We want to build a long-reach arc welding robot: a six-axis arm on its own pedestal, dressed for MIG welding, with wire feeder, torch and torch cleaning station. It's for firms that weld trailer frames and machine beds. Their cells are laid out for 3,106 mm reach and 20 kg payload, so those two are fixed. Take the payload's centre of mass as 80 mm ahead of the tool flange and 50 mm off its axis. The seams lie 1.5 to 2.5 m out from the swivel axis and 0.5 to 2.6 m above the floor, mostly with the wire pointing straight down. The arm itself must cover the full circle with no dead sector. In the first cells the welding supply only has to follow it from 20° right to 80° left.

It should return to a point within 0.3 mm and meet IP54 among spatter and grinding dust. If an axis overruns at full speed, cheap parts may break but no main casting. Torch cables wear out first, so changing one mustn't mean opening the arm. The pedestal gets a concrete pad 800 mm square. Customers lift the arm on separately with a 1-tonne crane. Torch mounts fit a flange with a 62 mm pilot, a 50 mm recess, eight M4 on 56 mm and a 4 mm dowel hole. The controller (six 400 V servo amplifiers, 24 V brake outputs), the welding source and the wire drum stand on the floor beside it.

We're planning 400 a year at a middle price: sturdy and serviceable, no luxury. We're a machine builder with a sand foundry next door. We can cut gears but can't grind their teeth, and our laser stops at 25 mm plate.

---

**What the seams ask of the geometry**

Reach is fixed, so I split it first. The shoulder axis sits 145 mm ahead of the swivel, the lower arm is 1,150 mm, and the upper arm is 1,800 mm with a 200 mm offset at the elbow: 145 + 1,150 + √(1,800² + 200²) = 3,106 mm to the wrist centre.

With the wire pointing down, its tip lies about 370 mm below and 420 mm outside the wrist centre. For the highest, farthest seam, an arm standing on the floor has its shoulder at 540 mm and needs √(1.94² + 2.43²) = 3.11 m from shoulder to wrist. It has 2.96 m. On a 1,300 mm pedestal the same seam needs 2.24 m. The low seams need 1.35 to 2.17 m, and the arm folds to 0.8 m.

**Holding 20 kg at three metres**

Gravity at full stretch sizes the shoulder (L) and elbow (U). The arm's own masses are estimates.

- L: 20 kg × 3.15 m, 28 kg × 2.3 m, 61 kg × 1.15 m and 112 kg × 0.55 m give about 2,550 N m. Feeder and boom add roughly 130.
- U: 20 kg × 2.0 m, 25 kg × 1.1 m and 3 kg × 1.8 m give about 715 N m. Boom and torch cable add to that.

L gets a 28.4 N m motor and a 141:1 cycloidal reducer, 4,000 N m before losses and 3,100 rated. U gets 8.3 N m through 121:1, rated at 800. U's margin is the thin one.

A linkage could keep the U drive down at the shoulder. That would take 23 kg off the elbow, or 260 N m off L, but it adds a rod, bearings and a limit on folding. L can carry the weight, so the drive sits in the elbow.

**Iron below the elbow, aluminium above**

Base, turret and lower arm are ductile iron, where stiffness counts more than mass. Elbow casing, arm tube, forearm and wrist are A356. At 400 a year, sand casting suits all of them; dies would not pay back. Each gets 1.5° of draft and typically 3 mm of stock on machined faces.

The lower arm hangs on one side of the turret. A fork on both sides would be stiffer, but it would bury the L motor. The elbow brings the upper arm back to the middle plane.

The arm tube is 100 mm across with 7 mm walls at mid-length. Static stress near its root is about 10 MPa, so stiffness governs: 196 N × 1,700³ / (3 × 70,000 × 2.2×10⁶) gives 2 mm of sag, which repeats. A steel tube of the same section would weigh about 10 kg more and cost U some 70 N m, most of what it has left.

**A swivel with an open centre**

A motor in line with the swivel would block the cable path. So the S motor stands beside it and drives a hollow 35:1 reducer through gears of 26 and 102 teeth. The harness rises through a steel pipe of 52 mm bore.

Since we can't grind teeth, these gears are finish hobbed from pre-hardened 42CrMo4 and not hardened again, so no heat treatment distorts them. Their 0.10 mm of backlash, at 127.5 mm radius and behind 35:1, is 0.07 mm at full reach.

A fixed stop would take its own width out of the circle. A steel dog that tips to either side leaves the full ±180°.

**Roll and wrist**

The R motor sits behind the elbow and drives a hollow 50:1 strain wave unit, so the wrist harness runs down the middle. The rolling spindle is held by that unit's bearing and a second one at the front of the barrel.

For B and T, nested shafts from the elbow would keep the motors back. Two 1.1 kg motors in the forearm cost U only 33 N m and need a belt each, plus a pair of mitre gears for T, so they go there. The payload's centre is 192 mm from the B axis: 196 N × 0.192 m, plus the wrist itself, is about 39 N m against 42 rated. T sees 10 N m against 21, and R about 39 against 65.

**Pedestal and base joint**

The column is 460 × 510 mm, welded from 10 mm plate on a 680 mm square foot. At L's peak of 7.8 kN m, plus the overhang, the worst of the eight anchors, with the arm out over a corner, takes about 8.1 × √((0.295 / 0.696)² + (0.298 / 0.515)²) = 5.8 kN. With the arm upright, the same stop also pushes sideways at the shoulder, which can about double that. An overrun on L, 170 kN at 196 mm, means 33 kN m instead of 8.1, so the anchors have to be worked out for that too.

Eight M20 class 12.9 bolts hold the base, each tightened to about 203 kN. Threads one diameter deep in S235 would strip at 0.58π × 20 × 20 × 216 = 157 kN. The top plate is therefore 38 mm thick, which gives 299 kN. It is too thick for our laser, so it is flame cut and milled.

**Cables that wear and cables that don't**

The motor wires run mostly inside, as far as the forearm, with a loop outside at the shoulder and at the elbow. A loose 820 mm loop in the base takes up the swivel's turn. At ±180° it twists by up to 220° a metre, so its life has to be tested. The wires are potted at the top of the swivel pipe, where they enter the elbow and where they leave the rear cover.

The torch cable hangs outside, from the feeder on the elbow to the torch, with a boom and spring balancer above it. A hollow wrist would hide it, but each change would then mean threading it through the arm. The welding supply follows the swivel in a rotary energy chain. Its tray carries the sector from −25° to 90°, which covers what the first cells need.

**When an axis overruns**

On L and U a polyurethane sleeve round a screw head on the lower arm meets a cast post. On S the dog is meant to yield. Dog, sleeves and screws are renewed after any crash. I estimate L's mean blow at 170 kN against 180 kN for its screw, which is little margin. Both sleeves nearly touch the joint housings, so they must move outward as well as be thicker and crush farther, until L's screw has a clear margin and U's blow stays well below the 6.5 kN m that breaks its roll joint. That may cost some range.

**Bought parts, assembly, service**

Motors, reducers, bearings, seals, belts, chain, feeder, torch, sensors and the cleaning unit are bought. The pedestal is welded first, then its top is faced and drilled. Base, S reducer and turret go on as one group, followed by the L drive, lower arm, the elbow built on the bench, tube, forearm and wrist. The harness is drawn in before the covers close; chain and welding gear come last. Two M20 eye-bolt holes in the turret take the crane.

Belts are reached under the forearm's side covers. Grease goes in through screw plugs. L and U drain through their carriers behind the hub covers, so new grease has to pass the gear stage; that is slower to service.

**Check against the brief**

- Reach 3,106 mm: met.
- Payload 20 kg: static torques on L, R and T are inside the ratings by estimated masses. U and B aren't shown: boom and torch cable leave U almost nothing and B has only 3 N m to spare, so the parts must be weighed, and U, B and the cycle times tested.
- Seams 0.5 to 2.6 m high, 1.5 to 2.5 m out: met by geometry, except straight ahead, where the cleaning station is in the arm's way to the low, near seams. It must move to a stand of its own, out of the way to every seam but within the torch's reach and the supply's sector; the place has to be worked out.
- Full circle: met, ±180°. Supply from 20° right to 80° left: met, 25° and 90°. Beyond about 30° right the chain's lower run stands out past the tray unsupported, so with the supply fitted the controller must hold the swivel to the tray's sector.
- Return within 0.3 mm: to be tested. The S gears take 0.07 of it.
- IP54: to be tested. The lower arm is open at its core holes and relies on the sealed rooms at both ends.
- Overrun without a broken casting: not shown on S and L. L's screw is near its limit in shear alone; S's blow and the castings behind both stops have to be worked out, then tested. Missed on U, where the upper arm could break off: the estimated 70 kN at 148 mm is about 10 kN m, more than the M6 screws of the roll joint hold (12 × 24.5 kN × 88 mm / 4 = 6.5 kN m). Missed on B, which has no soft stop: the wrist's nose would hit the forearm. A polyurethane buffer must go between them; its size has to be worked out, and it may cost some of B's ±140°. R and T have only the controller's limits; what they would tear or strike beyond them is still to be established.
- Torch cable change without opening the arm: met.
- Pad 800 mm: the 680 mm foot fits, but its outer anchors stand 102 mm from the pad's edge. Whether the concrete holds them must be calculated from its depth and grade, which the buyer has yet to give. Crane 1 tonne: met, the arm weighs about 500 kg.
- Tool flange: met, with 62 mm pilot, 50 mm recess, eight M4 on 56 mm and a 4 mm dowel hole.
- Middle price at 400 a year: not costed. Castings, bought parts and hours must be priced before release.

Near U = 206° the supply bends tightly, and so does the torch cable near a full turn of T. Weld paths should stay away from both; how far needs working out and setting in the controller.

**Overrun stops and station: not yet redrawn**

The model that follows still has the thin sleeves, no buffer on B, the anchors as they were and the station straight ahead. All four hold up release.

design.py (build123d, millimetres) builds the pieces and their assembly, and ends with product, the parts list, where each made piece names the folder of its shop programs. Its other words: bodies: what moves as one, the first standing still; joins: how the copies of a body hold; joints: a tree, each at 0 in the pose drawn; stops: copies that meet at the end of a range; loops: pins that close a linkage; couples: gears, screws, belts and cables; followers: pushed along until they touch; order: each copy with the way it comes from, and how far; show: about six seconds of the product at work; stands: false if it is held, hung or bolted down; mounted: what a wall, door or bench holds; pushed: stays until it is moved on; yearly: how many are made in a year; spec: the ratings, loads, sizes and flows of such a product; drives: what moves each axis; tools: tool points with their payload; harnesses: wires and cables with their ends, holds and runs, cut to length. Part 1 of 5:

FILE: design.py
"""Six-axis long-reach arc welding robot, 3,106 mm reach and 20 kg payload, dressed for MIG welding, on its pedestal."""

import math
from bisect import bisect
from functools import cache
from itertools import accumulate, pairwise
from typing import NamedTuple

from build123d import *


# ---------------------------------------------------------------- axes
# In every link x points forward, y to the robot's left and z up.
PEDESTAL_H = 1300
SHOULDER_X, SHOULDER_Z = 145, 540
LOWER_ARM_L, ELBOW_OFFSET, UPPER_ARM_L, WRIST_L = 1150, 200, 1800, 105
POSE = {"S": 0, "L": -46, "U": -78, "R": 0, "B": -58, "T": -10}
LIMITS = {"S": (-180, 180), "L": (-90, 135), "U": (-80, 206), "R": (-190, 190), "B": (-140, 140), "T": (-360, 360)}

BASE = Pos(0, 0, PEDESTAL_H) * Rot(0, 0, -90)
TURRET = BASE * Rot(0, 0, POSE["S"])
LOWER = TURRET * Pos(SHOULDER_X, 0, SHOULDER_Z) * Rot(0, POSE["L"], 0)
ELBOW = LOWER * Pos(0, 0, LOWER_ARM_L) * Rot(0, -POSE["U"], 0)
ROLL = ELBOW * Pos(0, 0, ELBOW_OFFSET) * Rot(POSE["R"], 0, 0)
FORE = ROLL * Pos(UPPER_ARM_L, 0, 0)
WRIST = FORE * Rot(0, -POSE["B"], 0)
TOOL = WRIST * Rot(POSE["T"], 0, 0)

# ---------------------------------------------------------------- shop standards
DRAFT, STOCK, LEAD, PLAY = 1.5, 3, 0.5, 0.04  # casting draft, machining stock, lead-in chamfer, clearance of a spigot
RING_PRESS, RING_SLIP = 0.01, 0.02  # a ball bearing is pressed on one of its rings; the other slides
RING_FLOAT = 1  # room beside the sliding ring, where a reducer's own bearing holds the shaft endwise
RUBBER_PRESS, BUSH_PRESS = 0.3, 0.08  # oversize of rubber seals and bushes, and of plastic bushes
GASKET_T = 1  # the screws squeeze it by a fifth
# Cap screws are class 12.9, set with thread locker and tightened by torque.
PITCH = {3: 0.5, 4: 0.7, 5: 0.8, 6: 1, 8: 1.25, 10: 1.5, 12: 1.75, 16: 2, 20: 2.5}
TAP_DRILL = {3: 2.5, 4: 3.3, 5: 4.2, 6: 5, 8: 6.8, 10: 8.5, 12: 10.2, 16: 14, 20: 17.5}
CLEARANCE = {3: 3.4, 4: 4.5, 5: 5.5, 6: 6.6, 8: 9, 10: 11, 12: 13.5, 16: 17.5, 20: 22}
COUNTERBORE = {3: 6.5, 4: 8, 5: 10, 6: 11, 8: 15, 10: 18, 12: 20, 16: 26, 20: 40}
CAP_HEAD = {3: (5.5, 2.5), 4: (7, 3), 5: (8.5, 4), 6: (10, 5), 8: (13, 6), 10: (16, 8), 12: (18, 10), 16: (24, 14), 20: (30, 17)}
WASHER = {4: (9, 4.3, 0.8), 6: (12, 6.4, 1.6), 8: (16, 8.4, 1.6)}  # ISO 7089, 300 HV
SLOT_LONGER, SLOT_WIDER = 1.5, 0.02  # a dowel's slot, beyond the dowel's diameter
WAYS = {"+x": ((0, 1, 0), (1, 0, 0)), "-x": ((0, -1, 0), (-1, 0, 0)), "+y": ((-1, 0, 0), (0, 1, 0)),
        "-y": ((1, 0, 0), (0, -1, 0)), "+z": ((1, 0, 0), (0, 0, 1)), "-z": ((1, 0, 0), (0, 0, -1))}
ON, UNDER = (Align.CENTER, Align.CENTER, Align.MIN), (Align.CENTER, Align.CENTER, Align.MAX)
FLIP = Rot(180, 0, 0)


def facing(way, x=0, y=0, z=0):
    """A frame on a face that looks that way; on upright faces its y points up."""
    return Plane((x, y, z), *WAYS[way]).location


def lift(z):
    return Pos(0, 0, z)


def polar(radius, angle):
    return radius * math.cos(math.radians(angle)), radius * math.sin(math.radians(angle))


def spots(at, *points):
    return [at * Pos(*p) for p in points]


def ring(at, circle, count, start=0):
    return spots(at, *[polar(circle / 2, start + 360 * k / count) for k in range(count)])


def corners(at, width, height):
    return spots(at, *[(u * width / 2, v * height / 2) for u in (-1, 1) for v in (-1, 1)])


def pair(at, pitch):
    return spots(at, (-pitch / 2, 0), (pitch / 2, 0))


def between(source, target):
    """Carries places from one frame into another."""
    return target.inverse() * source


class Cut(NamedTuple):
    """A machined feature that stands on its floor: face, seat, deep seat, bore, slot, hole, blind, spot, ream or tap. size is a diameter, or width, length and corner radius."""
    kind: str
    floor: Location
    size: float | tuple
    height: float
    spigot: float = 0  # diameter left standing in the middle of a face
    run_out: float = 0  # tap drill below the thread

    def moved(self, by):
        return self._replace(floor=by * self.floor)


def tapped(places, d, depth, through=False):
    return [Cut("tap", p * lift(-depth), d, depth, run_out=0 if through else 2 * PITCH[d]) for p in places]


def sunk(kind, places, d, depth):
    return [Cut(kind, p * lift(-depth), d, depth) for p in places]


def dowel_slot(at, towards, d, depth):
    """A slot that clocks a piece on a dowel; it points at the hole or spigot that places the piece, and takes up the error in their distance."""
    x, y, _ = between(towards, at).position
    return sunk("slot", [at * Rot(0, 0, math.degrees(math.atan2(y, x)))], (d + SLOT_LONGER, d + SLOT_WIDER, d / 2 - 0.1), depth)


def hole_and_slot(places, d, depth, side=Location()):
    """What goes over a pair of dowels."""
    first, second = [p * side for p in places]
    return sunk("ream", [first], d, depth) + dowel_slot(second, first, d, depth)


def home(*places):
    """Mastering holes, one in the skin on each side of a joint: a two-pin gauge enters both when the axis stands at 0."""
    return sunk("ream", [p * lift(1) for p in places], 4, 6)


class Screws(NamedTuple):
    """A set of like screws: the faces under their heads, their size, the thickness that they clamp, and that of a washer on the face."""
    places: list
    d: int
    length: int
    grip: float
    washer: float = 0

    def moved(self, by):
        return self._replace(places=[by * p for p in self.places])

    def holes(self, depth=None):
        return sunk("hole", self.places, CLEARANCE[self.d], depth or self.grip)

    def holes_from_behind(self):
        return [Cut("hole", p * FLIP, CLEARANCE[self.d], self.grip) for p in self.places]

    def counterbores(self, height, skip=0):
        return [Cut("spot", p * lift(-skip), COUNTERBORE[self.d], height) for p in self.places]

    def taps(self, through=0):
        return tapped([p * lift(-self.grip) for p in self.places], self.d, through or self.length - self.washer - self.grip + 2 * PITCH[self.d], bool(through))


def machined(cuts):
    """The metal that these features take away."""
    solids = []
    for cut in cuts:
        if isinstance(cut.size, tuple):
            with BuildSketch() as outline:
                RectangleRounded(*cut.size)
            tool = Solid.extrude(outline.face(), (0, 0, cut.height))
        else:
            r, h, core = cut.size / 2, cut.height, cut.spigot / 2
            foot = [(0, -cut.run_out), (TAP_DRILL[cut.size] / 2, -cut.run_out), (TAP_DRILL[cut.size] / 2, 0)] if cut.run_out else [(core, 0)]
            mouth = [(r, h - LEAD), (r + LEAD, h)] if cut.kind == "seat" else [(r, h)]
            tool = turned([*foot, (r, 0), *mouth, (core, h)], 0)
        solids.append(cut.floor * tool)
    return solids


def eased(profile, edge):
    """A profile of (radius, z), drawn anticlockwise, with its square outside corners chamfered."""
    out = []
    for a, b, c in zip(profile[-1:] + profile[:-1], profile, profile[1:] + profile[:1]):
        u, v = (Vector(b) - Vector(a)), (Vector(c) - Vector(b))
        square = edge and b[0] > 0 and u.normalized().cross(v.normalized()).Z > 0.99 and min(u.length, v.length) > 2 * edge
        out += [tuple(Vector(b) - u.normalized() * edge)[:2], tuple(Vector(b) + v.normalized() * edge)[:2]] if square else [b]
    return out


def turned(profile, edge=LEAD):
    """A body of revolution about z."""
    return Solid.revolve(Face(Wire.make_polygon([(r, 0, z) for r, z in eased(profile, edge)])), 360, Axis.Z)


def tube(outside, inside, low, high, edge=0):
    return turned([(inside / 2, low), (outside / 2, low), (outside / 2, high), (inside / 2, high)], edge)


def outline(*points):
    """A face through corners (x, y), or (x, y, radius) where they are rounded."""
    with BuildSketch() as sketch:
        Polygon(*[p[:2] for p in points], align=None)
        for x, y, *radius in points:
            if radius:
                fillet(sketch.vertices().sort_by_distance((x, y, 0))[0], radius[0])
    face = sketch.face()
    return face if face.normal_at().Z > 0 else -face


def drum(*profile):
    """A cast body of revolution about z, through corners (radius, z, edge radius)."""
    return Solid.revolve(Plane.XZ * outline(*profile), 360, Axis.Z)


def taper(depth):
    return abs(depth) * math.tan(math.radians(DRAFT))


def drafted(face, height, edge=0):
    """A boss with draft, its top edge rounded."""
    with BuildPart() as boss:
        extrude(face, amount=height, taper=DRAFT)
        if edge:
            fillet(boss.faces().sort_by(Axis.Z)[-1].edges(), edge)
    return boss.part


def slab(points, right, left, edge):
    """A side outline (x, z), drawn from the parting plane to the right and to the left with draft."""
    with BuildPart() as part:
        add(facing("-y") * drafted(outline(*points), right, min(edge, right / 2)))
        add(facing("+y") * drafted(outline(*[(-x, *rest) for x, *rest in points[::-1]]), left, min(edge, left / 2)))
    return part.part


def section(x, y0, y1, z0, z1, n, mid):
    """The outline across X at x: y0 to y1 wide at the parting mid, z0 to z1 high. n: 2 an ellipse, 6 nearly square."""
    y, half, edges = (y0 + y1) / 2, (y1 - y0) / 2, []
    for high in (z1 - mid, z0 - mid):
        lean = taper(high)
        turns = [k * math.pi / 400 for k in range(401)]
        rise = [abs(math.sin(t)) ** (2 / n) if 0 < k < 400 else 0 for k, t in enumerate(turns)]
        fine = [Vector(x, y + (half - lean * r) * math.copysign(abs(math.cos(t)) ** (2 / n), math.cos(t)), mid + high * r) for t, r in zip(turns, rise)]
        run = [0, *accumulate((b - a).length for a, b in zip(fine, fine[1:]))]
        marks = [(bisect(run, s := run[-1] * k / 12) - 1, s) for k in range(1, 12)]
        points = [fine[0], *(fine[i] + (fine[i + 1] - fine[i]) * ((s - run[i]) / (run[i + 1] - run[i])) for i, s in marks), fine[-1]]
        ways = [Vector(0, -lean, way * high).normalized() * (run[-1] / 12) for way in (1, -1)]
        edges.append(Edge.make_spline(points, ways, parameters=list(range(13)), scale=False))
    return Wire(edges)


def even(rows, count):
    """Rows at even steps, on curves that pass through the given ones without overshoot."""
    steps = [math.hypot(b[0] - a[0], max(abs(v - u) for u, v in zip(a[1:5], b[1:5]))) for a, b in zip(rows, rows[1:])]
    rates = [[(v - u) / h for u, v in zip(a, b)] for a, b, h in zip(rows, rows[1:], steps)]
    slopes = [rates[0], *([2 * p * q / (p + q) if p * q > 0 else 0 for p, q in zip(a, b)] for a, b in zip(rates, rates[1:])), rates[-1]]
    out = []
    for i in range(count):
        s, k = i * sum(steps) / (count - 1), 0
        while k < len(steps) - 1 and s > steps[k]:
            s, k = s - steps[k], k + 1
        t, h = s / steps[k], steps[k]
        out.append([(1 + 2 * t) * (1 - t) ** 2 * a + t * (1 - t) ** 2 * h * p + t * t * (3 - 2 * t) * b + t * t * (t - 1) * h * q
                    for a, b, p, q in zip(rows[k], rows[k + 1], slopes[k], slopes[k + 1])])
    return out


def flowing(rows, at, mid=0, wall=0, count=20):
    """A smooth cast body through rows (station, across from and to, y from and to, fullness); with a wall, the room inside it."""
    rows = [(s, a + wall, b - wall, c + wall, d - wall, n) for s, a, b, c, d, n in rows]
    return Solid.make_loft([at * section(*row, mid) for row in even(rows, count)])


UPWARD = Plane((0, 0, 0), (0, 0, 1), (0, 1, 0))  # stations along z, across is x
FORWARD = Plane((0, 0, 0), (1, 0, 0), (0, -1, 0))  # stations along x, across is z


class Flange(NamedTuple):
    """A square bend along the edge a to b of a sheet that lies left of it on z = 0; way 1 folds up, -1 down. The inside radius is 1.25 thicknesses."""
    a: tuple
    b: tuple
    reach: float
    way: int


def bend_radius(t):
    return 1.25 * t


def setback(t):
    """From the start of a bend to the outside of its flange."""
    return bend_radius(t) + t


def folded(flange, t):
    a, b, r = Vector(flange.a), Vector(flange.b), bend_radius(t)
    across = [(-t, -t / 2), (r + t, -t / 2, r + t), (r + t, t / 2 + r + flange.reach), (r, t / 2 + r + flange.reach), (r, t / 2, r), (-t, t / 2)]
    along = (b - a).normalized()
    start = Plane(a + Vector(0, 0, t / 2), along.cross(Vector(0, 0, 1)), -along * flange.way)
    return Solid.extrude(start * outline(*across), b - a)


def tip_radius(module, teeth):
    return module * (teeth + 2) / 2


# The fast spur gears of S and R are cut from pre-hardened bar (30 HRC) and finish hobbed to grade 6 on their finished bores, so no quench moves their flanks.
# They would be case hardened and ground if the shop had a gear grinder
def tooth_gaps(module, teeth, backlash, low, high):
    """What the hob takes from a blank: involute teeth of 20 degrees are left, one of them on +x."""
    pitch, alpha = module * teeth / 2, math.radians(20)
    base, tip, root = pitch * math.cos(alpha), pitch + 1.1 * module, pitch - 1.25 * module
    involute = lambda a: math.tan(a) - a
    half = lambda r: (math.pi * module / 2 - backlash) / (2 * pitch) + involute(alpha) - involute(math.acos(min(base / r, 1)))
    start, edges = max(base, root + 0.3 * module), []
    for k in range(teeth):
        at = lambda r, side, k=k: (*polar(r, 360 * k / teeth + side * math.degrees(half(r) + (r == root < base) * 0.2 * module / r)), low)
        edges += [Edge.make_line(at(root, -1), at(start, -1)), Edge.make_three_point_arc(at(start, -1), at(pitch, -1), at(tip, -1)), Edge.make_line(at(tip, -1), at(tip, 1)),
                  Edge.make_three_point_arc(at(tip, 1), at(pitch, 1), at(start, 1)), Edge.make_line(at(start, 1), at(root, 1)), Edge.make_line(at(root, 1), at(root, -1, k + 1))]
    return Solid.extrude(Face(Wire.make_circle(tip + 1, Plane.XY.offset(low)), [Wire(edges)]), (0, 0, high - low))


# ---------------------------------------------------------------- motors and reducers: the usual frames, in short builds for this arm
class Motor(NamedTuple):
    """A housed AC servo motor: the flange's face on z = 0, the shaft toward -z with its key on +x, the leads on +x."""
    side: float
    length: float
    flange: float
    pilot: float
    circle: float
    screw: int
    shaft: float
    shaft_l: float
    key: float  # DIN 6885 width
    cap: float  # length of the encoder
    collar: float = 3  # from the face to the shaft's shoulder

    def screws(self, at, length):
        return Screws(ring(at * lift(self.flange), self.circle, 4, 45), self.screw, length, self.flange)

    def seat(self, at, depth=4):
        return Cut("seat", at * lift(-depth), self.pilot, depth)


class Reducer(NamedTuple):
    """A reducer unit with its own output bearing: its flange seats on z = 0 and its output looks toward +z."""
    flange_d: float
    flange: float
    body: float
    depth: float  # of the body below the seat
    top: float  # of the body above it
    output_d: float
    output: float
    bore: float  # room for the input


S_MOTOR = Motor(180, 205, 18, 114.3, 200, 12, 35, 58, 10, 32)
L_MOTOR = Motor(180, 262, 18, 114.3, 200, 12, 35, 58, 10, 40)
U_MOTOR = Motor(130, 190, 12, 110, 145, 8, 24, 55, 8, 34)
R_MOTOR = Motor(60, 132, 6, 50, 70, 5, 14, 22, 5, 22)
W_MOTOR = Motor(60, 90, 6, 50, 70, 4, 10, 17.5, 3, 16, 8)  # B and T
S_UNIT = Reducer(347, 40, 284, 22, 80, 260, 92, 92)
L_UNIT = Reducer(300, 30, 244, 32, 62, 222, 75, 54)
U_UNIT = Reducer(216, 22, 172, 28, 44, 156, 56, 39)
R_UNIT = Reducer(142, 12, 120, 28, 22, 98, 26, 46)
B_UNIT = Reducer(85, 5, 68, 0, 24, 56, 29, 14)
T_UNIT = Reducer(72, 8, 56, 28, 8, 50, 9, 12)
KEY_UP, KEY_PLAY = {10: 3, 8: 3, 6: 2.5, 5: 2, 3: 1.2, 2: 0.8}, 0.3  # how far a key stands out of its shaft; room over it


def draw_bolt(m, at, length):
    """Draws a gear against the end of its motor's shaft."""
    return Screws([at * lift(16 - length - m.shaft_l) * FLIP], 8, length, length - 16)


# S: the carrier stands on the base, the case turns with the turret
BASE_H, TURRET_FLOOR, TURRET_DECK, TOWER_TOP = 252, 254, 352, 490
S_MODULE, S_PINION_Z, S_WHEEL_Z, S_RATIO, S_BACKLASH = 2.5, 26, 102, 35, 0.05
S_GEARS, S_GEAR_W, S_INPUT_TOP, S_INPUT_BORE = 297, 25, 300, 64
S_MOTOR_ANGLE = 141
S_MOTOR_XY = polar(S_MODULE * (S_PINION_Z + S_WHEEL_Z) / 2, S_MOTOR_ANGLE)
S_AT = facing("-z", z=TURRET_FLOOR)
S_MOTOR_AT = Pos(*S_MOTOR_XY, TOWER_TOP) * Rot(0, 0, 180)
S_ROTOR_AT = Pos(*S_MOTOR_XY, TOWER_TOP) * Rot(0, 0, S_MOTOR_ANGLE + 180 / S_PINION_Z)
S_WHEEL_AT = lift(S_GEARS) * Rot(0, 0, S_MOTOR_ANGLE)
S_CASE_SCREWS = Screws(ring(S_AT * lift(S_UNIT.flange), 316, 12, 15), 12, 60, S_UNIT.flange)
S_CARRIER_SCREWS = Screws(ring(S_AT * lift(S_UNIT.output + 32), 204, 9), 16, 55, 32)
S_MOTOR_SCREWS = S_MOTOR.screws(S_MOTOR_AT, 40)
S_WHEEL_SCREWS = Screws(ring(S_WHEEL_AT * lift(17), 78, 6), 6, 25, 14)
S_PINION_SCREW = draw_bolt(S_MOTOR, S_ROTOR_AT, 60)
S_BEARING, S_BEARING_Z = (55, 90, 18), 334  # 6011-2RS, just over the pinion's teeth
S_PIPE_D, S_PIPE_BORE, S_PIPE_SPIGOT, S_PIPE_FLANGE, S_PIPE_SEAT, S_PIPE_END = 60, 52, 62, 84, 336, 126
S_PIPE_AT = facing("-z", z=S_PIPE_SEAT)
S_PIPE_SCREWS = Screws(ring(S_PIPE_AT * lift(6), 73, 6), 4, 12, 6)
S_SEAL, S_FACE_RING = (S_PIPE_D, 100, 10), (140, 2)  # DIN 3760 on the pipe; O-ring under the carrier, inside its screws
S_DRAIN_R, S_DRAIN_ANGLE = 62, -100  # old grease leaves through the carrier and the base's deck
V_RING = (410, 6.5, 8)  # closes the gap between base and turret: seat, height, fitted width

# L: the case sits in the turret, the carrier carries the lower arm
JOINT_FACE, HUB_FACE = -100, -106  # the two sides of the gap at shoulder and elbow
L_RATIO, L_SEAT, L_MOTOR_FACE, L_MOTOR_TURN = 141, -60, 8, -70
L_AT = facing("-y", SHOULDER_X, L_SEAT, SHOULDER_Z)
L_OUT = facing("-y", y=L_SEAT)
L_MOTOR_AT = facing("+y", SHOULDER_X, L_MOTOR_FACE, SHOULDER_Z) * Rot(0, 0, L_MOTOR_TURN)
L_SEAL = (55, 72, 8)  # DIN 3760
L_CASE_SCREWS = Screws(ring(L_AT * lift(L_UNIT.flange), 274, 16), 12, 50, L_UNIT.flange)
L_CARRIER_SCREWS = Screws(ring(L_OUT * lift(L_UNIT.output + 26), 180, 12, 15), 16, 50, 26)
L_MOTOR_SCREWS = L_MOTOR.screws(L_MOTOR_AT, 35)
L_GEAR_SCREW = draw_bolt(L_MOTOR, L_MOTOR_AT, 80)

# U: the case sits in the elbow, the carrier on the lower arm
U_RATIO, U_SEAT, U_MOTOR_FACE = 121, -68, 68
U_AT = facing("-y", y=U_SEAT)
U_OUT = facing("-y", y=U_SEAT, z=LOWER_ARM_L)
U_MOTOR_AT = facing("+y", y=U_MOTOR_FACE)
U_SEAL = (40, 55, 8)  # DIN 3760
U_CASE_SCREWS = Screws(ring(U_AT * lift(U_UNIT.flange), 196, 12, 15), 10, 40, U_UNIT.flange)
U_CARRIER_SCREWS = Screws(ring(U_OUT * lift(U_UNIT.output + 22), 122, 9, 90), 12, 40, 22)
U_MOTOR_SCREWS = U_MOTOR.screws(U_MOTOR_AT, 25)
U_GEAR_SCREW = draw_bolt(U_MOTOR, U_MOTOR_AT, 80)

# Overrun stops, met 1.5 to 2 degrees past the ends of the controller's ranges
# The controller brakes each axis ahead of them; in a crash the soft dog or the sleeve is crushed before a casting breaks, and is then renewed.
OVERRUN, STOP_SLEEVE, STOP_POST_R = 2, (52, 30, 20), 18  # L and U: a sleeved screw head on the lower arm meets one of two cast posts
L_STOP, U_STOP = (196, 58), (148, -68)  # radius about the joint, angle from x toward z
L_POST_FOOT, U_POST_H, U_POST_WEB = 48, 110, 22
STOP_SCREWS = Screws([facing("+y", x, y, z + joint) for (x, z), y, joint in ((polar(*L_STOP), -102, 0), (polar(*U_STOP), -114, LOWER_ARM_L))], 20, 30, 0)
DOG_L, DOG_W, DOG_T, DOG_SWING, DOG_PLAY = 71, 34, 20, 35, 0.3  # S: the turret's lug tips a dog over against either cheek of the base, which leaves it the full turn
DOG_AT, DOG_PIN = facing("-x", -236, 0, 196), (12, 25, 10, 16)  # ISO 7379: shoulder and its length, thread and its length


def stop_posts(stop, turns):
    """Where the two posts stand for a stop that turns between these angles."""
    radius, angle = stop
    beyond = OVERRUN + 2 * math.degrees(math.asin((STOP_SLEEVE[0] / 2 + STOP_POST_R) / (2 * radius)))
    return [polar(radius, angle + turn) for turn in (min(turns) - beyond, max(turns) + beyond)]


def stop_post(height):
    return drum((0, 0), (STOP_POST_R + taper(height), 0), (STOP_POST_R, height, 2), (0, height))


# R: motor and spur pair behind the elbow, a hollow shaft forward to the strain wave unit; the arm's spindle runs in that unit and in a front bearing
R_MODULE, R_PINION_Z, R_WHEEL_Z, R_RATIO, R_BACKLASH = 1.5, 32, 48, 50, 0.03
R_SEAT, BARREL_FRONT, BARREL_BACK, GEAR_CASE_T, R_PLATE_T = 205, 230, -72, 30, 12
R_INPUT_END, R_INPUT_D, R_INPUT_BORE, R_GEAR_W = -37, 68, 36, 14
R_UNIT_X, R_SPINDLE_END, R_SLEEVE_D, R_SLEEVE_FLANGE = 58, 235, 144, 170
R_AT, R_SLEEVE_AT = [facing("+x", x, 0, ELBOW_OFFSET) for x in (R_UNIT_X, R_SEAT)]
R_OUT, ROLL_FLANGE_AT = facing("+x", R_UNIT_X), facing("+x", R_SPINDLE_END)
R_OFFSET = R_MODULE * (R_PINION_Z + R_WHEEL_Z) / 2
GEAR_CASE_AT = facing("-x", BARREL_BACK, 0, ELBOW_OFFSET)
R_PLATE_AT = GEAR_CASE_AT * lift(GEAR_CASE_T)
R_MOTOR_AT = R_PLATE_AT * Pos(0, -R_OFFSET, R_PLATE_T) * Rot(0, 0, 180)
R_ROTOR_AT = R_MOTOR_AT * Rot(0, 0, 180 / R_PINION_Z)
R_SHAFT_AT = R_AT * lift(R_INPUT_END) * FLIP
R_SLEEVE_SCREWS = Screws(ring(R_SLEEVE_AT * lift(14), 158, 12, 15), 6, 30, 14)
R_CASE_SCREWS = Screws(ring(R_AT * FLIP, 132, 12, 15), 5, 25, R_UNIT.flange)
R_OUTPUT_SCREWS = Screws(ring(R_OUT * lift(R_UNIT.output + 10), 56, 8), 6, 20, 10)
ROLL_FLANGE_SCREWS = Screws(ring(ROLL_FLANGE_AT * lift(8), 88, 12), 6, 20, 8)
R_SHAFT_SCREWS = Screws(ring(R_SHAFT_AT * lift(6), 59, 6), 4, 12, 6)
R_MOTOR_SCREWS = R_MOTOR.screws(R_MOTOR_AT, 14)
TUBE_START, TUBE_END, TUBE_FLANGE, TUBE_CIRCLE, FOREARM_CIRCLE = 250, 1200, 14, 148, 106
TUBE_SCREWS = Screws(ring(facing("+x", TUBE_START + TUBE_FLANGE), TUBE_CIRCLE, 8, 22.5), 8, 30, TUBE_FLANGE, WASHER[8][2])
TUBE_DOWEL = facing("+x", TUBE_START, 0, 74)
FORE_START = TUBE_END - UPPER_ARM_L
FOREARM_SCREWS = Screws(ring(facing("+x", FORE_START + 13), FOREARM_CIRCLE, 8, 22.5), 6, 30, 13, WASHER[6][2])
FOREARM_DOWEL = facing("+x", FORE_START, 0, 53)

# B and T: two motors across the forearm, a belt under each side cover
CHEEK_IN, CHEEK_SEAT, CHEEK_OUT, PULLEY_Y = 41, 48, 56, 58
B_RATIO, T_RATIO, MOTOR_PULLEY_Z, B_PULLEY_Z, BELT_PITCH, BELT_W = 80, 50, 36, 40, 3, 9  # HTD 3M
B_CENTRES, T_CENTRES = 322.5, 225  # belts of 759 and 558
B_AT = facing("-y", y=CHEEK_SEAT + B_UNIT.flange)
B_MOTOR_AT = facing("-y", -B_CENTRES, CHEEK_SEAT) * Rot(0, 0, 180)
T_MOTOR_AT = facing("+y", -T_CENTRES, -CHEEK_SEAT)
W_PLATE_T, W_PLATE_SCREWS = 4, (28, 73)
B_PLATE_SCREWS, T_PLATE_SCREWS = [Screws(corners(at * lift(-W_PLATE_T) * FLIP, *W_PLATE_SCREWS), 4, 12, W_PLATE_T) for at in (B_MOTOR_AT, T_MOTOR_AT)]
B_MOTOR_SCREWS, T_MOTOR_SCREWS = [W_MOTOR.screws(at, 10) for at in (B_MOTOR_AT, T_MOTOR_AT)]
B_CASE_SCREWS = Screws(ring(B_AT * FLIP, 77, 8, 22.5), 3, 12, B_UNIT.flange)
B_OUTPUT_SCREWS = Screws(ring(B_AT * lift(B_UNIT.output + 6), 40, 8, 22.5), 4, 14, 6, WASHER[4][2])
CAP_AT = facing("-y", y=-CHEEK_SEAT)
CAP_SCREWS = Screws(ring(CAP_AT * lift(5), 77, 4, 45), 3, 12, 5)
JOURNAL_AT, JOURNAL_FLANGE, JOURNAL_SPIGOT = facing("-y", y=-33), 66, 50
JOURNAL_SCREWS = Screws(ring(JOURNAL_AT * lift(4), 59, 6, 30), 3, 10, 4)
NOSE_END = 90
T_SEAT = NOSE_END - T_UNIT.flange
T_AT = facing("+x", T_SEAT)
T_CASE_SCREWS = Screws(ring(T_AT * lift(4), 64, 8, 22.5), 3, 10, 4)
FLANGE_AT = T_AT * lift(T_UNIT.output)
FLANGE_SCREWS = Screws(ring(FLANGE_AT * lift(6), 34, 6), 4, 12, 6)


# Two notched plates on the left, one on the elbow's barrel and one on the roll flange, meet when R stands at 0.
HOME_PLATE, HOME_PLATE_T = (16, 30, 2), 2
BARREL_HOME_AT, ROLL_HOME_AT = facing("+y", 221, 90.5, ELBOW_OFFSET) * Rot(0, 0, 180), facing("+y", 241, 88.5)
BARREL_HOME_SCREWS, ROLL_HOME_SCREWS = [Screws(spots(at * lift(HOME_PLATE_T), (0, -10), (0, 10)), 3, 6, HOME_PLATE_T) for at in (BARREL_HOME_AT, ROLL_HOME_AT)]


def home_flat(at):
    return Cut("bore", at, (22, 42, 3.1), 4)


def head_seats(x, circle, floor, size):
    """Notches milled from four sides into the back of a flange at x, for the heads of its eight screws."""
    return [Cut("bore", Rot(90 * k, 0, 0) * Pos(x + size[0] / 2, side * polar(circle / 2, 22.5)[1], floor), size, circle / 5) for k in range(4) for side in (-1, 1)]


def plugged(at):
    """A spot-faced M10 hole for a screw plug."""
    return [Cut("spot", at, 18, 14), *tapped([at], 10, 11)]


def grease_port(at, depth):
    """The same, drilled on into the grease room."""
    return [*plugged(at), Cut("hole", at * lift(-depth), 6, depth)]


EARTH_WASHER_T = 0.6  # DIN 6798 A, M5


def earth_screw(at, length=10):
    """On a lock washer, on bare metal."""
    return Screws([at * lift(EARTH_WASHER_T)], 5, length, EARTH_WASHER_T)


def earth_boss(at):
    """Raises the cable lug clear of the raw wall."""
    return at * drum((0, -6), (9, -6), (8, 2), (0, 2))


def flush_port(at, d, depth):
    """A grease way for a DIN 906 socket plug."""
    return [Cut("tap", at * lift(-d - 2), d, d + 2, run_out=depth - d - 2)]


# ---------------------------------------------------------------- harness clamps (DIN 3015 pairs): bore, screw pitch, height
BIG_CLAMP, CLAMP, CLAMP_W = (24, 52, 44), (19, 40, 44), 30
GUIDE, GUIDE_PLAY = (30, *CLAMP[1:]), 0.2  # a split collar grips the harness and turns in it: the harness is held endwise, but free to twist
DRESS_CLAMP = (42, 52, 54)


def clamp_screws(at, size, length):
    return Screws(pair(at * lift(size[2]), size[1]), 6, length, size[2])


TURRET_CLAMP_AT = Pos(-114, -88, TURRET_DECK)
TURRET_CLAMP_SCREWS = clamp_screws(TURRET_CLAMP_AT, CLAMP, 55)
FRONT_CLAMP_AT = facing("+x", 240, 24, 328) * Rot(0, 0, 90)
FRONT_CLAMP_SCREWS = clamp_screws(FRONT_CLAMP_AT, DRESS_CLAMP, 65)
SIDE_CLAMP_AT = facing("+y", -64, 198, 324) * Rot(0, 0, 90)  # keeps the loop clear of the base
SIDE_CLAMP_SCREWS = clamp_screws(SIDE_CLAMP_AT, DRESS_CLAMP, 60)


# ---------------------------------------------------------------- base
BASE_FOOT, BASE_FOOT_T, BASE_R, BASE_WALL = 460, 30, 214, 14
BASE_DECK = TURRET_FLOOR - S_UNIT.output
BOX_BACK, BOX_HALF, BOX_H = -345, 130, 174
RIM_BOSSES, RIM_BOSS_R, RIM_BOSS_TOP = 20, 11, 228
BASE_BOLTS = Screws(corners(lift(BASE_FOOT_T + 3), 390, 300) + corners(lift(BASE_FOOT_T + 3), 300, 390), 20, 80, BASE_FOOT_T + 3)  # on washers of 300 HV
BASE_DOWELS = spots(Location(), (210, -100), (210, 100))
PANEL_AT, PANEL_T, PANEL_SIZE, PANEL_WINDOW = facing("-x", BOX_BACK, 0, 88), 5, (250, 166, 8), (212, 126, 20)
PANEL_SCREWS = Screws(corners(PANEL_AT * lift(PANEL_T), 230, 146) + spots(PANEL_AT * lift(PANEL_T), (0, 73), (0, -73)), 6, 14, PANEL_T + GASKET_T)
S_DRAIN_AT = Rot(0, 0, S_DRAIN_ANGLE) * facing("+x", BASE_R + 6, 0, 150)
BASE_EARTH_AT = facing("-x", -224, 60, 140)  # inside the connector box
SITE_EARTH_SCREW = Screws([facing("-x", -256, -52, 190)], 8, 16, 0, WASHER[8][2])  # takes the cell's own earth conductor
DOG_SUNK = DOG_PIN[1] - DOG_T - DOG_PLAY
BASE_CUTS = [
    Cut("face", facing("-z", -58), (600, 480, 5), 7),
    Cut("face", lift(BASE_H), 2 * BASE_R + 4, 5), Cut("face", lift(TURRET_FLOOR - V_RING[2]), 2 * BASE_R + 26, BASE_H - TURRET_FLOOR + V_RING[2], V_RING[0]),
    *sunk("hole", spots(lift(BASE_DECK), polar(S_DRAIN_R, S_DRAIN_ANGLE)), 8, 12),
    Cut("face", lift(BASE_DECK + 4), 290, 5), Cut("seat", lift(BASE_DECK), S_UNIT.output_d, 4), *sunk("seat", [lift(BASE_DECK)], *S_SEAL[1:]),
    *S_CARRIER_SCREWS.holes(), *S_CARRIER_SCREWS.counterbores(6),
    *BASE_BOLTS.holes_from_behind(), *BASE_BOLTS.counterbores(16, 3), *sunk("ream", [p * FLIP for p in BASE_DOWELS], 12, 17),
    Cut("face", PANEL_AT * lift(-GASKET_T), (290, 200, 5), 10), *PANEL_SCREWS.taps(),
    *[Cut("bore", DOG_AT * Rot(0, 0, side * (DOG_SWING - math.degrees(DOG_PLAY / DOG_L))) * Pos(0, DOG_L / 2), (DOG_W + 2 * DOG_PLAY, DOG_L + DOG_W + 2, 11), DOG_T + 5) for side in (-1, 0, 1)],
    Cut("spot", BASE_EARTH_AT, 20, 6), Cut("spot", SITE_EARTH_SCREW.places[0], 20, 6), *SITE_EARTH_SCREW.taps(),
    *sunk("spot", [DOG_AT], DOG_PIN[0], DOG_SUNK), *tapped([DOG_AT * lift(-DOG_SUNK)], DOG_PIN[2], DOG_PIN[3] + 2)]
BASE_DRILLED = [*earth_screw(BASE_EARTH_AT).taps(), *flush_port(S_DRAIN_AT, 16, BASE_R + 11.5 - S_DRAIN_R), *home(facing("-y", 0, -BASE_R - 0.5, 234))]


@cache
def base_skin():
    with BuildPart() as skin:
        with BuildSketch(mode=Mode.PRIVATE) as foot:
            RectangleRounded(BASE_FOOT, BASE_FOOT, 40)
        add(lift(-STOCK) * drafted(foot.face(), BASE_FOOT_T + 2 * STOCK, 5))
        add(drum((0, 10), (BASE_R + 8, 10), (BASE_R + 4, 213), (BASE_R + 1, 217), (BASE_R, BASE_H + STOCK), (0, BASE_H + STOCK)))
        fillet(skin.edges(Select.NEW), 8)
        box = outline((BOX_BACK - 4.8, -BOX_HALF), (-120, -BOX_HALF), (-120, BOX_HALF), (BOX_BACK - 4.8, BOX_HALF))
        add(lift(-STOCK) * drafted(box, BOX_H + STOCK))
        add(lift(BOX_H - 4) * drafted(outline((-259, -76, 8), (-190, -76), (-190, 76), (-259, 76, 8)), 75, 3))  # cheeks of the swivel's dog
        with PolarLocations(BASE_R + 3.5 - RIM_BOSS_R, RIM_BOSSES, 180 / RIM_BOSSES):  # on the step under the rim
            add(drum((0, 208), (RIM_BOSS_R, 208), (RIM_BOSS_R - 0.6, RIM_BOSS_TOP, 2), (0, RIM_BOSS_TOP)))
        rib = outline((190, -11.5), (258, -11.5, 9), (258, 11.5, 9), (190, 11.5))
        with PolarLocations(0, 4, 45):
            add(lift(20) * drafted(rib, 146, 4))
    return skin.part


@cache
def base_room():
    inside = BASE_R - BASE_WALL
    with BuildPart() as room:
        add(drum((0, -10), (inside + 4, -10), (inside + 2, 140, 10), (135, 140, 8), (122, 127, 5), (45, 127, 8), (45, BASE_DECK + 7, 4),
                 (140, BASE_DECK + 7, 2), (148, 160, 6), (inside + 2, 160, 10), (inside, BASE_H + 10), (0, BASE_H + 10)))
        with BuildSketch(Plane(PANEL_AT).offset(20)):
            RectangleRounded(*PANEL_WINDOW)
        extrude(amount=-50)
        with BuildSketch(Plane(PANEL_AT).offset(-24)):
            RectangleRounded(232, 146, 14)
        extrude(amount=-100)
        with BuildSketch(Plane(PANEL_AT * Pos(0, -12, -110))):
            RectangleRounded(170, 106, 20)
        extrude(amount=-70)
        add(earth_boss(BASE_EARTH_AT), mode=Mode.SUBTRACT)
    return room.part


def make_base():
    with BuildPart() as base:
        add(base_skin())
        add(base_room(), mode=Mode.SUBTRACT)
        add(machined(BASE_CUTS + BASE_DRILLED), mode=Mode.SUBTRACT)
    return base.part


DOG_CUTS = sunk("hole", [lift(DOG_T)], DOG_PIN[0] + 0.2, DOG_T)


def make_swivel_dog():
    with BuildPart() as dog:
        with BuildSketch(), Locations((0, DOG_L / 2)):
            SlotCenterToCenter(DOG_L, DOG_W, rotation=90)
        extrude(amount=DOG_T)
        add(machined(DOG_CUTS), mode=Mode.SUBTRACT)
    return dog.part


# ---------------------------------------------------------------- turret
SHOULDER_R, GEAR_ROOM_TOP, DECK_HOLE_R, DECK_CROWN = 168, 328, 27, 14
TURRET_NECK = [(285, 50, 192, -74, 92, 3.5), (330, 48, 216, -75, 122, 3.5), (385, 48, 252, -77, 118, 4),
               (440, 48, 280, -78, 84, 4), (490, 48, 297, -78, 44, 4), (545, 48, 304, -78, 6, 4)]  # z, x from and to, y from and to, fullness
NECK_ROOM = [(302, 100, 175, -50, 70, 3.5), (334, 66, 196, -58, 102, 3.5), (370, 66, 216, -56, 100, 4), (388, 66, 226, -22, 96, 4), (404, 70, 230, -14, 84, 4)]
TOWER = [(-224, 300, 12), (-180, 276, 12), (-28, 276, 12), (-28, TOWER_TOP + 9, 12), (-224, TOWER_TOP + 9, 12)]
SHOULDER_AT = facing("-y", SHOULDER_X, 0, SHOULDER_Z)
L_GREASE = [SHOULDER_AT * Pos(*polar(112, a), -L_MOTOR_FACE) * FLIP for a in (70, 160)]  # air vent for the first filling, and inlet
S_GREASE = spots(lift(TURRET_DECK), (8, 110), (-12, -130))
DRIVER_AT, DRIVER_T = facing("-x", -218, 110, 345), 6  # pad for the chain's driver
DRIVER_SCREWS = Screws(pair(DRIVER_AT * lift(DRIVER_T), 100), 8, 20, DRIVER_T)
SWIVEL_LUG = DOG_T - DOG_AT.position.X
LIFTING_HOLES = [Pos(160, -44, 738), facing("+y", 57, 4, 728)]  # plugged once the arm is set down
EYE_THREAD, EYE_SHANK, EYE_SEAT = 20, 30, 44  # DIN 580 M20, collar 40: each bears 1200 kg along its shank and 600 across it
TURRET_CUTS = [
    Cut("face", S_AT, 2 * SWIVEL_LUG + 10, 20), Cut("seat", S_AT * lift(-S_UNIT.depth - 2), S_UNIT.body, S_UNIT.depth + 2), *S_CASE_SCREWS.taps(),
    Cut("face", Pos(-125, 90, TOWER_TOP), (204, 232, 5), 12), S_MOTOR.seat(S_MOTOR_AT, 6), *S_MOTOR_SCREWS.taps(),
    Cut("deep seat", Pos(*S_MOTOR_XY, S_BEARING_Z), S_BEARING[1], S_BEARING[2] + 2),
    Cut("bore", S_PIPE_AT, S_PIPE_FLANGE + 1, S_PIPE_SEAT + 1 - GEAR_ROOM_TOP), *sunk("seat", [S_PIPE_AT], S_PIPE_SPIGOT, TURRET_DECK + 1 - S_PIPE_SEAT), *S_PIPE_SCREWS.taps(),
    *[Cut("bore", at, EYE_SEAT, 6) for at in LIFTING_HOLES],
    Cut("bore", TURRET_CLAMP_AT, (66, 42, 11), 14), *TURRET_CLAMP_SCREWS.taps(), Cut("bore", FRONT_CLAMP_AT, (80, 42, 11), 12), *FRONT_CLAMP_SCREWS.taps(),
    Cut("face", SHOULDER_AT * lift(-JOINT_FACE), 2 * SHOULDER_R + 4, 5), Cut("bore", L_AT, L_UNIT.flange_d + 6, L_SEAT - JOINT_FACE),
    Cut("seat", L_AT * lift(-L_UNIT.depth - 2), L_UNIT.body, L_UNIT.depth + 2), *L_CASE_SCREWS.taps(),
    Cut("bore", L_MOTOR_AT, (184, 184, 22), 8), L_MOTOR.seat(L_MOTOR_AT), Cut("seat", L_MOTOR_AT * lift(-20), L_SEAL[1], 16), *L_MOTOR_SCREWS.taps(),
    *[cut for at in L_GREASE for cut in grease_port(at, 40)], *[cut for at in S_GREASE for cut in grease_port(at, 28)],
    Cut("face", DRIVER_AT, (150, 84, 11), 8), *DRIVER_SCREWS.taps()]
TURRET_DRILLED = [*SIDE_CLAMP_SCREWS.taps(), *tapped(LIFTING_HOLES[:1], EYE_THREAD, EYE_SHANK + 4), *tapped(LIFTING_HOLES[1:], EYE_THREAD, EYE_SHANK + 4, True),
                  *home(facing("-y", 0, -BASE_R, 266), facing("-x", SHOULDER_X + 2 - SHOULDER_R, -87, SHOULDER_Z))]


@cache
def turret_skin():
    with BuildPart() as skin:
        add(drum((0, TURRET_FLOOR - STOCK), (BASE_R, TURRET_FLOOR - STOCK), (BASE_R, 284, 8), (168, 298, 14), (150, TURRET_DECK + 2, 16), (0, TURRET_DECK + DECK_CROWN)))
        add(SHOULDER_AT * drum((0, -14), (122, -14, 20), (SHOULDER_R, -5, 6), (SHOULDER_R - taper(100), STOCK - JOINT_FACE), (0, STOCK - JOINT_FACE)))
        with BuildPart() as neck:
            add(flowing(TURRET_NECK, UPWARD, count=12))
            with BuildSketch(L_MOTOR_AT * lift(1)):
                RectangleRounded(194, 194, 27)
            extrude(amount=160, taper=-3, mode=Mode.SUBTRACT)
        add(slab(TOWER, 16, 198, 6))
        add(slab([(-148, 286), (-80, 286), (-80, TURRET_DECK + 5, 4), (-148, TURRET_DECK + 5, 4)], 108, 4, 3))  # pad for the harness clamp
        add(slab([(70, 660), (140, 690), (122, 738, 14), (84, 738, 14)], 44, 6, 8))
        add(slab([(34, 640), (124, 680), (66, 758, 14), (30, 752, 14)], 30, 7, 3))
        add(slab([(134, 695), (186, 695), (182, 741, 6), (138, 741, 6)], 76, 4, 4))
        for at in spots(SHOULDER_AT * lift(L_POST_FOOT), *stop_posts(L_STOP, [-v for v in LIMITS["L"]])):
            add(at * stop_post(49))
            x, _, z = at.position - SHOULDER_AT.position
            add(at * Rot(0, 0, math.degrees(math.atan2(z, x))) * drafted(outline((-40, -20), (0, -17), (0, 17), (-40, 20)), 47))
        for reach, half in ((SWIVEL_LUG, 13), (BASE_R + 18, 26)):
            add(slab([(200, TURRET_FLOOR - STOCK), (reach, TURRET_FLOOR - STOCK), (reach, 292, 4), (200, 292)], half, half, 0))
        add(slab([(180, 286), (243, 286, 6), (243, 380), (180, 380)], 8, 50, 4))
    return skin.part


@cache
def turret_room():
    with BuildPart() as room:
        add(drum((0, TURRET_FLOOR - 10), (139, TURRET_FLOOR - 10), (137, GEAR_ROOM_TOP, 4), (DECK_HOLE_R, GEAR_ROOM_TOP, 3), (DECK_HOLE_R, TURRET_DECK + 20), (0, TURRET_DECK + 20)))
        add(Pos(*S_MOTOR_XY) * drum((0, 290), (41, 290, 4), (41, 360), (84, 390, 8), (84, 455, 10), (50, 466, 5), (50, TOWER_TOP + 20), (0, TOWER_TOP + 20)))
        add(flowing(NECK_ROOM, UPWARD, count=9))
        for low, high in ((298, GEAR_ROOM_TOP - 1), (S_BEARING_Z + S_BEARING[2], 450)):  # the floor between these two carries the pinion's bearing
            add(Pos(0, 92) * slab([(-190, low, 12), (-46, low, 12), (-46, high, 12), (-190, high, 12)], 90, 90, 8))
    return room.part


@cache
def shoulder_room():
    return SHOULDER_AT * drum((0, -20), (31, -20), (31, 29, 3), (119, 29, 3), (119, 63, 3), (150, 63, 3), (150, 112), (0, 112))


def make_turret():
    with BuildPart() as turret:
        add(turret_skin())
        add([turret_room(), shoulder_room()], mode=Mode.SUBTRACT)
        add(machined(TURRET_CUTS + TURRET_DRILLED), mode=Mode.SUBTRACT)
    return turret.part


# ---------------------------------------------------------------- lower arm
ELBOW_R, ARM_PARTING, ARM_WALL, HUB_BACK = 122, -165, 10, -208
ARM_ROWS = [(70, -146, 146, -199, -112, 6), (140, -124, 124, -200, -110, 6), (200, -110, 110, -201, -104, 6), (285, -102, 102, -203, -84, 6),
            (560, -99, 99, -204, -82, 6), (620, -97, 97, -208, -88, 6), (770, -90, 90, -228, -120, 6), (910, -90, 90, -229, -124, 6),
            (1000, -96, 96, -212, -117, 6), (1050, -101, 101, -201, -112, 6), (1110, -106, 106, -199, -112, 6)]  # z, x from and to, y from and to, fullness
ARM_WINDOWS, ARM_WINDOW_D = [(328, -203), (890, -229)], 76  # height of each core hole, and its pad on the outer side
ARM_PADS = [facing("-y", 0, y, z) for z, y in ARM_WINDOWS]
ARM_PLATE_T, ARM_PLATE_D = 6, 120

ARM_PLATE_SCREWS = Screws([p for pad in ARM_PADS for p in ring(pad * lift(ARM_PLATE_T), 100, 4, 45)], 6, 14, ARM_PLATE_T)
HUBS = [facing("-y", 0, HUB_BACK, z) for z in (0, LOWER_ARM_L)]
HUB_COVER_T = 2
SHOULDER_COVER_SCREWS, ELBOW_COVER_SCREWS = [Screws(ring(hub * lift(HUB_COVER_T), 2 * r - 22, 6), 6, 12, HUB_COVER_T) for hub, r in zip(HUBS, (SHOULDER_R, ELBOW_R))]
ARM_PLUG_AT = facing("+y", 62, -92, 614)  # a plugged hole for the user's fittings
ARM_LUGS = [facing("+x", x, ARM_PARTING + 8, z) * Rot(-slope, 0, 0) for x, z, slope in ((137.5, 127, 25), (-116.5, 983, 191))]  # M12, for hoist rings and the transport brackets
ARM_EARTH_AT = facing("-y", 80, -166, 88) * Rot(0, 0, 30)  # on the hub's web
ARM_CUTS = [
    *[Cut("face", hub, 2 * r + 4, 5) for hub, r in zip(HUBS, (SHOULDER_R, ELBOW_R))], *SHOULDER_COVER_SCREWS.taps(), *ELBOW_COVER_SCREWS.taps(),
    *[cut for at, unit in ((L_OUT, L_UNIT), (U_OUT, U_UNIT)) for cut in
      (Cut("bore", at * lift(unit.output - 5) * FLIP, unit.output_d + 24, 6), Cut("seat", at * lift(unit.output) * FLIP, unit.output_d, 5))],
    *L_CARRIER_SCREWS.holes(), *L_CARRIER_SCREWS.counterbores(6), *U_CARRIER_SCREWS.holes(), *U_CARRIER_SCREWS.counterbores(6),
    *[Cut("bore", pad, ARM_PLATE_D + 14, 8) for pad in ARM_PADS], *ARM_PLATE_SCREWS.taps(14),
    *[Cut("bore", at, 58, 14) for at in STOP_SCREWS.places], Cut("spot", ARM_PLUG_AT, 18, 8), Cut("spot", ARM_EARTH_AT, 26, 6), *earth_screw(ARM_EARTH_AT).taps()]
ARM_DRILLED = [*STOP_SCREWS.taps(), *tapped([ARM_PLUG_AT], 10, 12, True), *tapped(ARM_LUGS, 12, 22),
               *home(*[facing("-x", 1.5 - r, -119, z) for r, z in ((SHOULDER_R, 0), (ELBOW_R, LOWER_ARM_L))])]


def hub_skin(r):
    """A hub of the lower arm, about z = -y."""
    return drum((0, -HUB_FACE), (r - 2, -HUB_FACE, 4), (r, -ARM_PARTING), (r - 2, STOCK - HUB_BACK, 4), (0, STOCK - HUB_BACK))


@cache
def arm_skin():
    with BuildPart() as skin:
        add(flowing(ARM_ROWS, UPWARD, ARM_PARTING, count=30))
        for z, r in ((0, SHOULDER_R), (LOWER_ARM_L, ELBOW_R)):
            add(facing("-y", z=z) * hub_skin(r))
        for pad in ARM_PADS:
            add(pad * drum((0, -9), (66, -9), (63, 4, 2), (0, 4)))
        for points in ([(100, 90), (146, 108, 12), (128, 146, 12), (84, 140)], [(-84, 930), (-84, 1010), (-120, 1004, 12), (-112, 962, 12)]):  # lugs for the transport brackets
            add(Pos(0, ARM_PARTING) * slab(points, 24, 40, 6))
        for at in STOP_SCREWS.places:
            add(at * drum((0, ARM_PARTING - at.position.Y), (27, ARM_PARTING - at.position.Y), (25, STOCK), (0, STOCK)))
    return skin.part


@cache
def arm_room():
    with BuildPart() as room:
        add(flowing([(160, -118, 118, -200, -109, 6), *ARM_ROWS[2:9], (1036, -99, 99, -203, -114, 6)], UPWARD, ARM_PARTING, ARM_WALL, 24))
        for z, r, floor in ((0, SHOULDER_R, 163), (LOWER_ARM_L, ELBOW_R, 148)):
            add(facing("-y", z=z) * drum((0, 96), (r - 20, 96), (r - 21, floor - 36 + 4 * (z > 0), 4), (0.36 * r, floor - 36 + 4 * (z > 0), 3), (0.36 * r, floor, 6),
                                         (r - 21, floor, 8), (r - 20, 220), (0, 220)))
        for z, length, width in ((120, 60, 170), (1010, 62, 130)):  # cable ways from the hubs into the shank
            with BuildSketch(Plane.XY.offset(z)):
                with Locations((0, -163)):
                    RectangleRounded(width, 46, 20)
            extrude(amount=length)
        for z, _ in ARM_WINDOWS:
            with Locations(facing("-y", 0, -70, z)):
                Cylinder(ARM_WINDOW_D / 2, 175, align=ON)
        add([at * drum((0, -52), (18, -52, 8), (20, 0), (0, 0)) for at in STOP_SCREWS.places] + [earth_boss(ARM_EARTH_AT)], mode=Mode.SUBTRACT)
    return room.part


def make_lower_arm():
    with BuildPart() as arm:
        add(arm_skin())
        add(arm_room(), mode=Mode.SUBTRACT)
        add(machined(ARM_CUTS + ARM_DRILLED), mode=Mode.SUBTRACT)
    return arm.part


# ---------------------------------------------------------------- elbow casing
BARREL_R, FEEDER_PAD, CASING_HALF = 92, 298, 84
CASING_NECK = [(BARREL_BACK - 6, 40), (100, 30), (140, 62, 30), (216, 92, 24), (216, 215, 20), (BARREL_BACK - 6, 215, 20)]
CASING_BOX = [(BARREL_BACK - 7, 96, 12), (-20, 96, 12), (-20, 290, 16), (BARREL_BACK - 7, 290, 12)]
FEEDER_PLATE_T = 8
FEEDER_PLATE_SCREWS = Screws(corners(Pos(80, 0, FEEDER_PAD + FEEDER_PLATE_T), 170, 64), 8, 20, FEEDER_PLATE_T)
GEAR_CASE_SCREWS = Screws(spots(GEAR_CASE_AT * lift(22), (-38, 70), (38, 70), (-66, -76), (72, -8)), 6, 35, 22)
GEAR_CASE_DOWELS = spots(GEAR_CASE_AT, (-70, 0), (70, 20))
HARNESS_HOLE = Pos(54, -52)
HARNESS_ROOM = [(-46, 122, 14), (50, 122, 20), (96, 80, 14), (190, 100, 14), (160, 190, 14), (-46, 190, 14)]  # leaves a wall to the U motor's pocket
INLET_X, INLET_Z = 190, 110  # the harness passes the lower arm's lug with the elbow turned right over
CASING_INLET = facing("-y", INLET_X, -80, INLET_Z)
BUFFER_AT = facing("+x", ELBOW_R, 0, -22)  # the folded arm rests on its transport bracket here
BARREL_PLUG_AT = facing("+y", 141, BARREL_R - 2, ELBOW_OFFSET)
U_GREASE = [facing("-z", 0, y, 3 - ELBOW_R) for y in (-24, 24)]  # air vent for the first filling, and inlet
GUARD_T = 5
GUARD_SCREWS = Screws(spots(U_MOTOR_AT * lift(GUARD_T), (-80, 40), (-80, -45)), 8, 20, GUARD_T)
CASING_CUTS = [
    Cut("face", facing("-y", y=JOINT_FACE), 2 * ELBOW_R + 4, 5), Cut("bore", U_AT, U_UNIT.flange_d + 4, U_SEAT - JOINT_FACE),
    Cut("seat", U_AT * lift(-U_UNIT.depth - 2), U_UNIT.body, U_UNIT.depth + 2), *U_CASE_SCREWS.taps(),
    Cut("bore", U_MOTOR_AT * Pos(-20, -30), (200, 210, 11), 18), U_MOTOR.seat(U_MOTOR_AT), Cut("seat", U_MOTOR_AT * lift(-20), U_SEAL[1], 16),
    *U_MOTOR_SCREWS.taps(), *GUARD_SCREWS.taps(),
    Cut("face", facing("+x", BARREL_FRONT, 0, ELBOW_OFFSET), 2 * BARREL_R + 4, 6), Cut("bore", R_SLEEVE_AT, R_SLEEVE_FLANGE + 1, BARREL_FRONT - R_SEAT),
    *sunk("seat", [R_SLEEVE_AT], R_SLEEVE_D, 36), *R_SLEEVE_SCREWS.taps(), *plugged(BARREL_PLUG_AT), home_flat(BARREL_HOME_AT),
    Cut("face", GEAR_CASE_AT, (190, 202, 11), 10), Cut("bore", GEAR_CASE_AT * Pos(-81, -104), (60, 70, 22), 40),
    Cut("bore", GEAR_CASE_AT * Pos(-55, -98), 34, 40), *GEAR_CASE_SCREWS.taps(), *sunk("ream", GEAR_CASE_DOWELS, 6, 10),
    Cut("face", Pos(80, 0, FEEDER_PAD), (230, 110, 5), 8), *FEEDER_PLATE_SCREWS.taps(),
    Cut("bore", CASING_INLET, 38, 8), Cut("bore", CASING_INLET * lift(-40), 28, 40),
    Cut("spot", BUFFER_AT, 42, 10), *tapped([BUFFER_AT], 8, 13), *[cut for at in U_GREASE for cut in grease_port(at, 30)]]
CASING_DRILLED = BARREL_HOME_SCREWS.taps(6) + home(facing("-x", 1.5 - ELBOW_R, -87), facing("-y", 196, -BARREL_R, ELBOW_OFFSET))


@cache
def casing_skin():
    with BuildPart() as skin:
        add(facing("-y") * drum((0, -U_MOTOR_FACE - STOCK), (ELBOW_R - 2, -U_MOTOR_FACE - STOCK, 6), (ELBOW_R + 1, 0), (ELBOW_R - 2, STOCK - JOINT_FACE), (0, STOCK - JOINT_FACE)))
        add(facing("+x", z=ELBOW_OFFSET) * drum((0, -56), (BARREL_R - 2, -56, 14), (BARREL_R, BARREL_FRONT + STOCK, 3), (0, BARREL_FRONT + STOCK)))
        add(slab(CASING_NECK, CASING_HALF - 1, CASING_HALF - 1, 14))
        add(slab(CASING_BOX, CASING_HALF + 2, CASING_HALF + 2, 8))
        for x in (-5, 165):  # pads for the feeder's plate
            add(slab([(x - 22, 262), (x + 22, 262), (x + 17, FEEDER_PAD + 4, 7), (x - 17, FEEDER_PAD + 4, 7)], 48, 48, 4))
        add(BUFFER_AT * drum((0, -14), (25, -14), (22, STOCK, 2), (0, STOCK + 3)))
        posts = stop_posts(U_STOP, [-v for v in LIMITS["U"]])
        add([at * stop_post(U_POST_H) for at in spots(facing("-y"), *posts)])
        first, second = map(Vector, posts)
        with BuildSketch(mode=Mode.PRIVATE) as web:  # braces each post against the other, in the line of the blow
            SlotCenterPoint((first + second) / 2, second, U_POST_WEB)
        add(facing("-y") * drafted(web.face(), U_POST_H - 2))
    return skin.part


@cache
def casing_room():
    with BuildPart() as room:
        add(facing("+x", z=ELBOW_OFFSET) * drum((0, -90), (52, -90), (52, -50, 5), (76, -30, 8), (79, 164, 6), (69, 174, 3), (69, R_SEAT + STOCK, 2),
                                                (82, R_SEAT + STOCK, 3), (82, 240), (0, 240)))
        add(slab(HARNESS_ROOM, CASING_HALF - 11, CASING_HALF - 11, 8))
        with Locations(GEAR_CASE_AT * HARNESS_HOLE * lift(18)):  # the harness passes to the rear cover
            Cylinder(17, 70, align=UNDER)
    return room.part


@cache
def elbow_room():
    return facing("-y") * drum((0, -80), (23, -80), (23, -44, 3), (102, -44, 10), (102, 36, 6), (83, 40, 2), (83, 71, 2), (107, 71, 3), (107, 112), (0, 112))


def make_elbow_casing():
    with BuildPart() as casing:
        add(casing_skin())
        add([casing_room(), elbow_room()], mode=Mode.SUBTRACT)
        add(machined(CASING_CUTS + CASING_DRILLED), mode=Mode.SUBTRACT)
    return casing.part


# ---------------------------------------------------------------- arm tube
ROOT_R, NECK_R, ROOT_SPIGOT, NECK_SPIGOT = 88, 63, 120, 88
TUBE_BOSSES = (620, 1040)  # blank pads, which the user drills for cable clips
TUBE_CUTS = [
    Cut("face", facing("-x", TUBE_START), 2 * ROOT_R + 4, 5), Cut("seat", facing("-x", TUBE_START + 3), ROOT_SPIGOT, 3),
    *TUBE_SCREWS.holes_from_behind(), *dowel_slot(TUBE_DOWEL * FLIP, Location(), 6, 10),
    Cut("face", facing("+x", TUBE_END), 2 * NECK_R + 4, 5), Cut("seat", facing("+x", TUBE_END - 4), NECK_SPIGOT, 4),
    *FOREARM_SCREWS.moved(between(FORE, ROLL)).taps(), *sunk("ream", [between(FORE, ROLL) * FOREARM_DOWEL], 6, 10),
    *head_seats(TUBE_START + TUBE_FLANGE, TUBE_CIRCLE, 60, (12, 28, 5.2))]


@cache
def tube_skin():
    with BuildPart() as skin:
        add(facing("+x") * drum((0, TUBE_START - STOCK), (ROOT_R, TUBE_START - STOCK), (ROOT_R, 265, 3), (59, 267, 6), (53, 380, 400), (50, 620), (46, 1162, 20),
                                (NECK_R, 1180, 8), (NECK_R, TUBE_END + STOCK), (0, TUBE_END + STOCK)))
        rib = slab([(256, 46), (392, 46), (274, ROOT_R - 2, 12), (256, ROOT_R - 2)], 7, 7, 3)
        add([Rot(90 * k, 0, 0) * rib for k in range(4)])
        for x in TUBE_BOSSES:
            add(slab([(x - 34, 42), (x + 34, 42), (x + 24, 55, 8), (x - 24, 55, 8)], 12, 12, 3))
    return skin.part


@cache
def tube_room():
    return facing("+x") * drum((0, TUBE_START - 12), (51, TUBE_START - 12), (51, 267), (46, 380), (43, 620), (39, 1162), (39, TUBE_END + 12), (0, TUBE_END + 12))
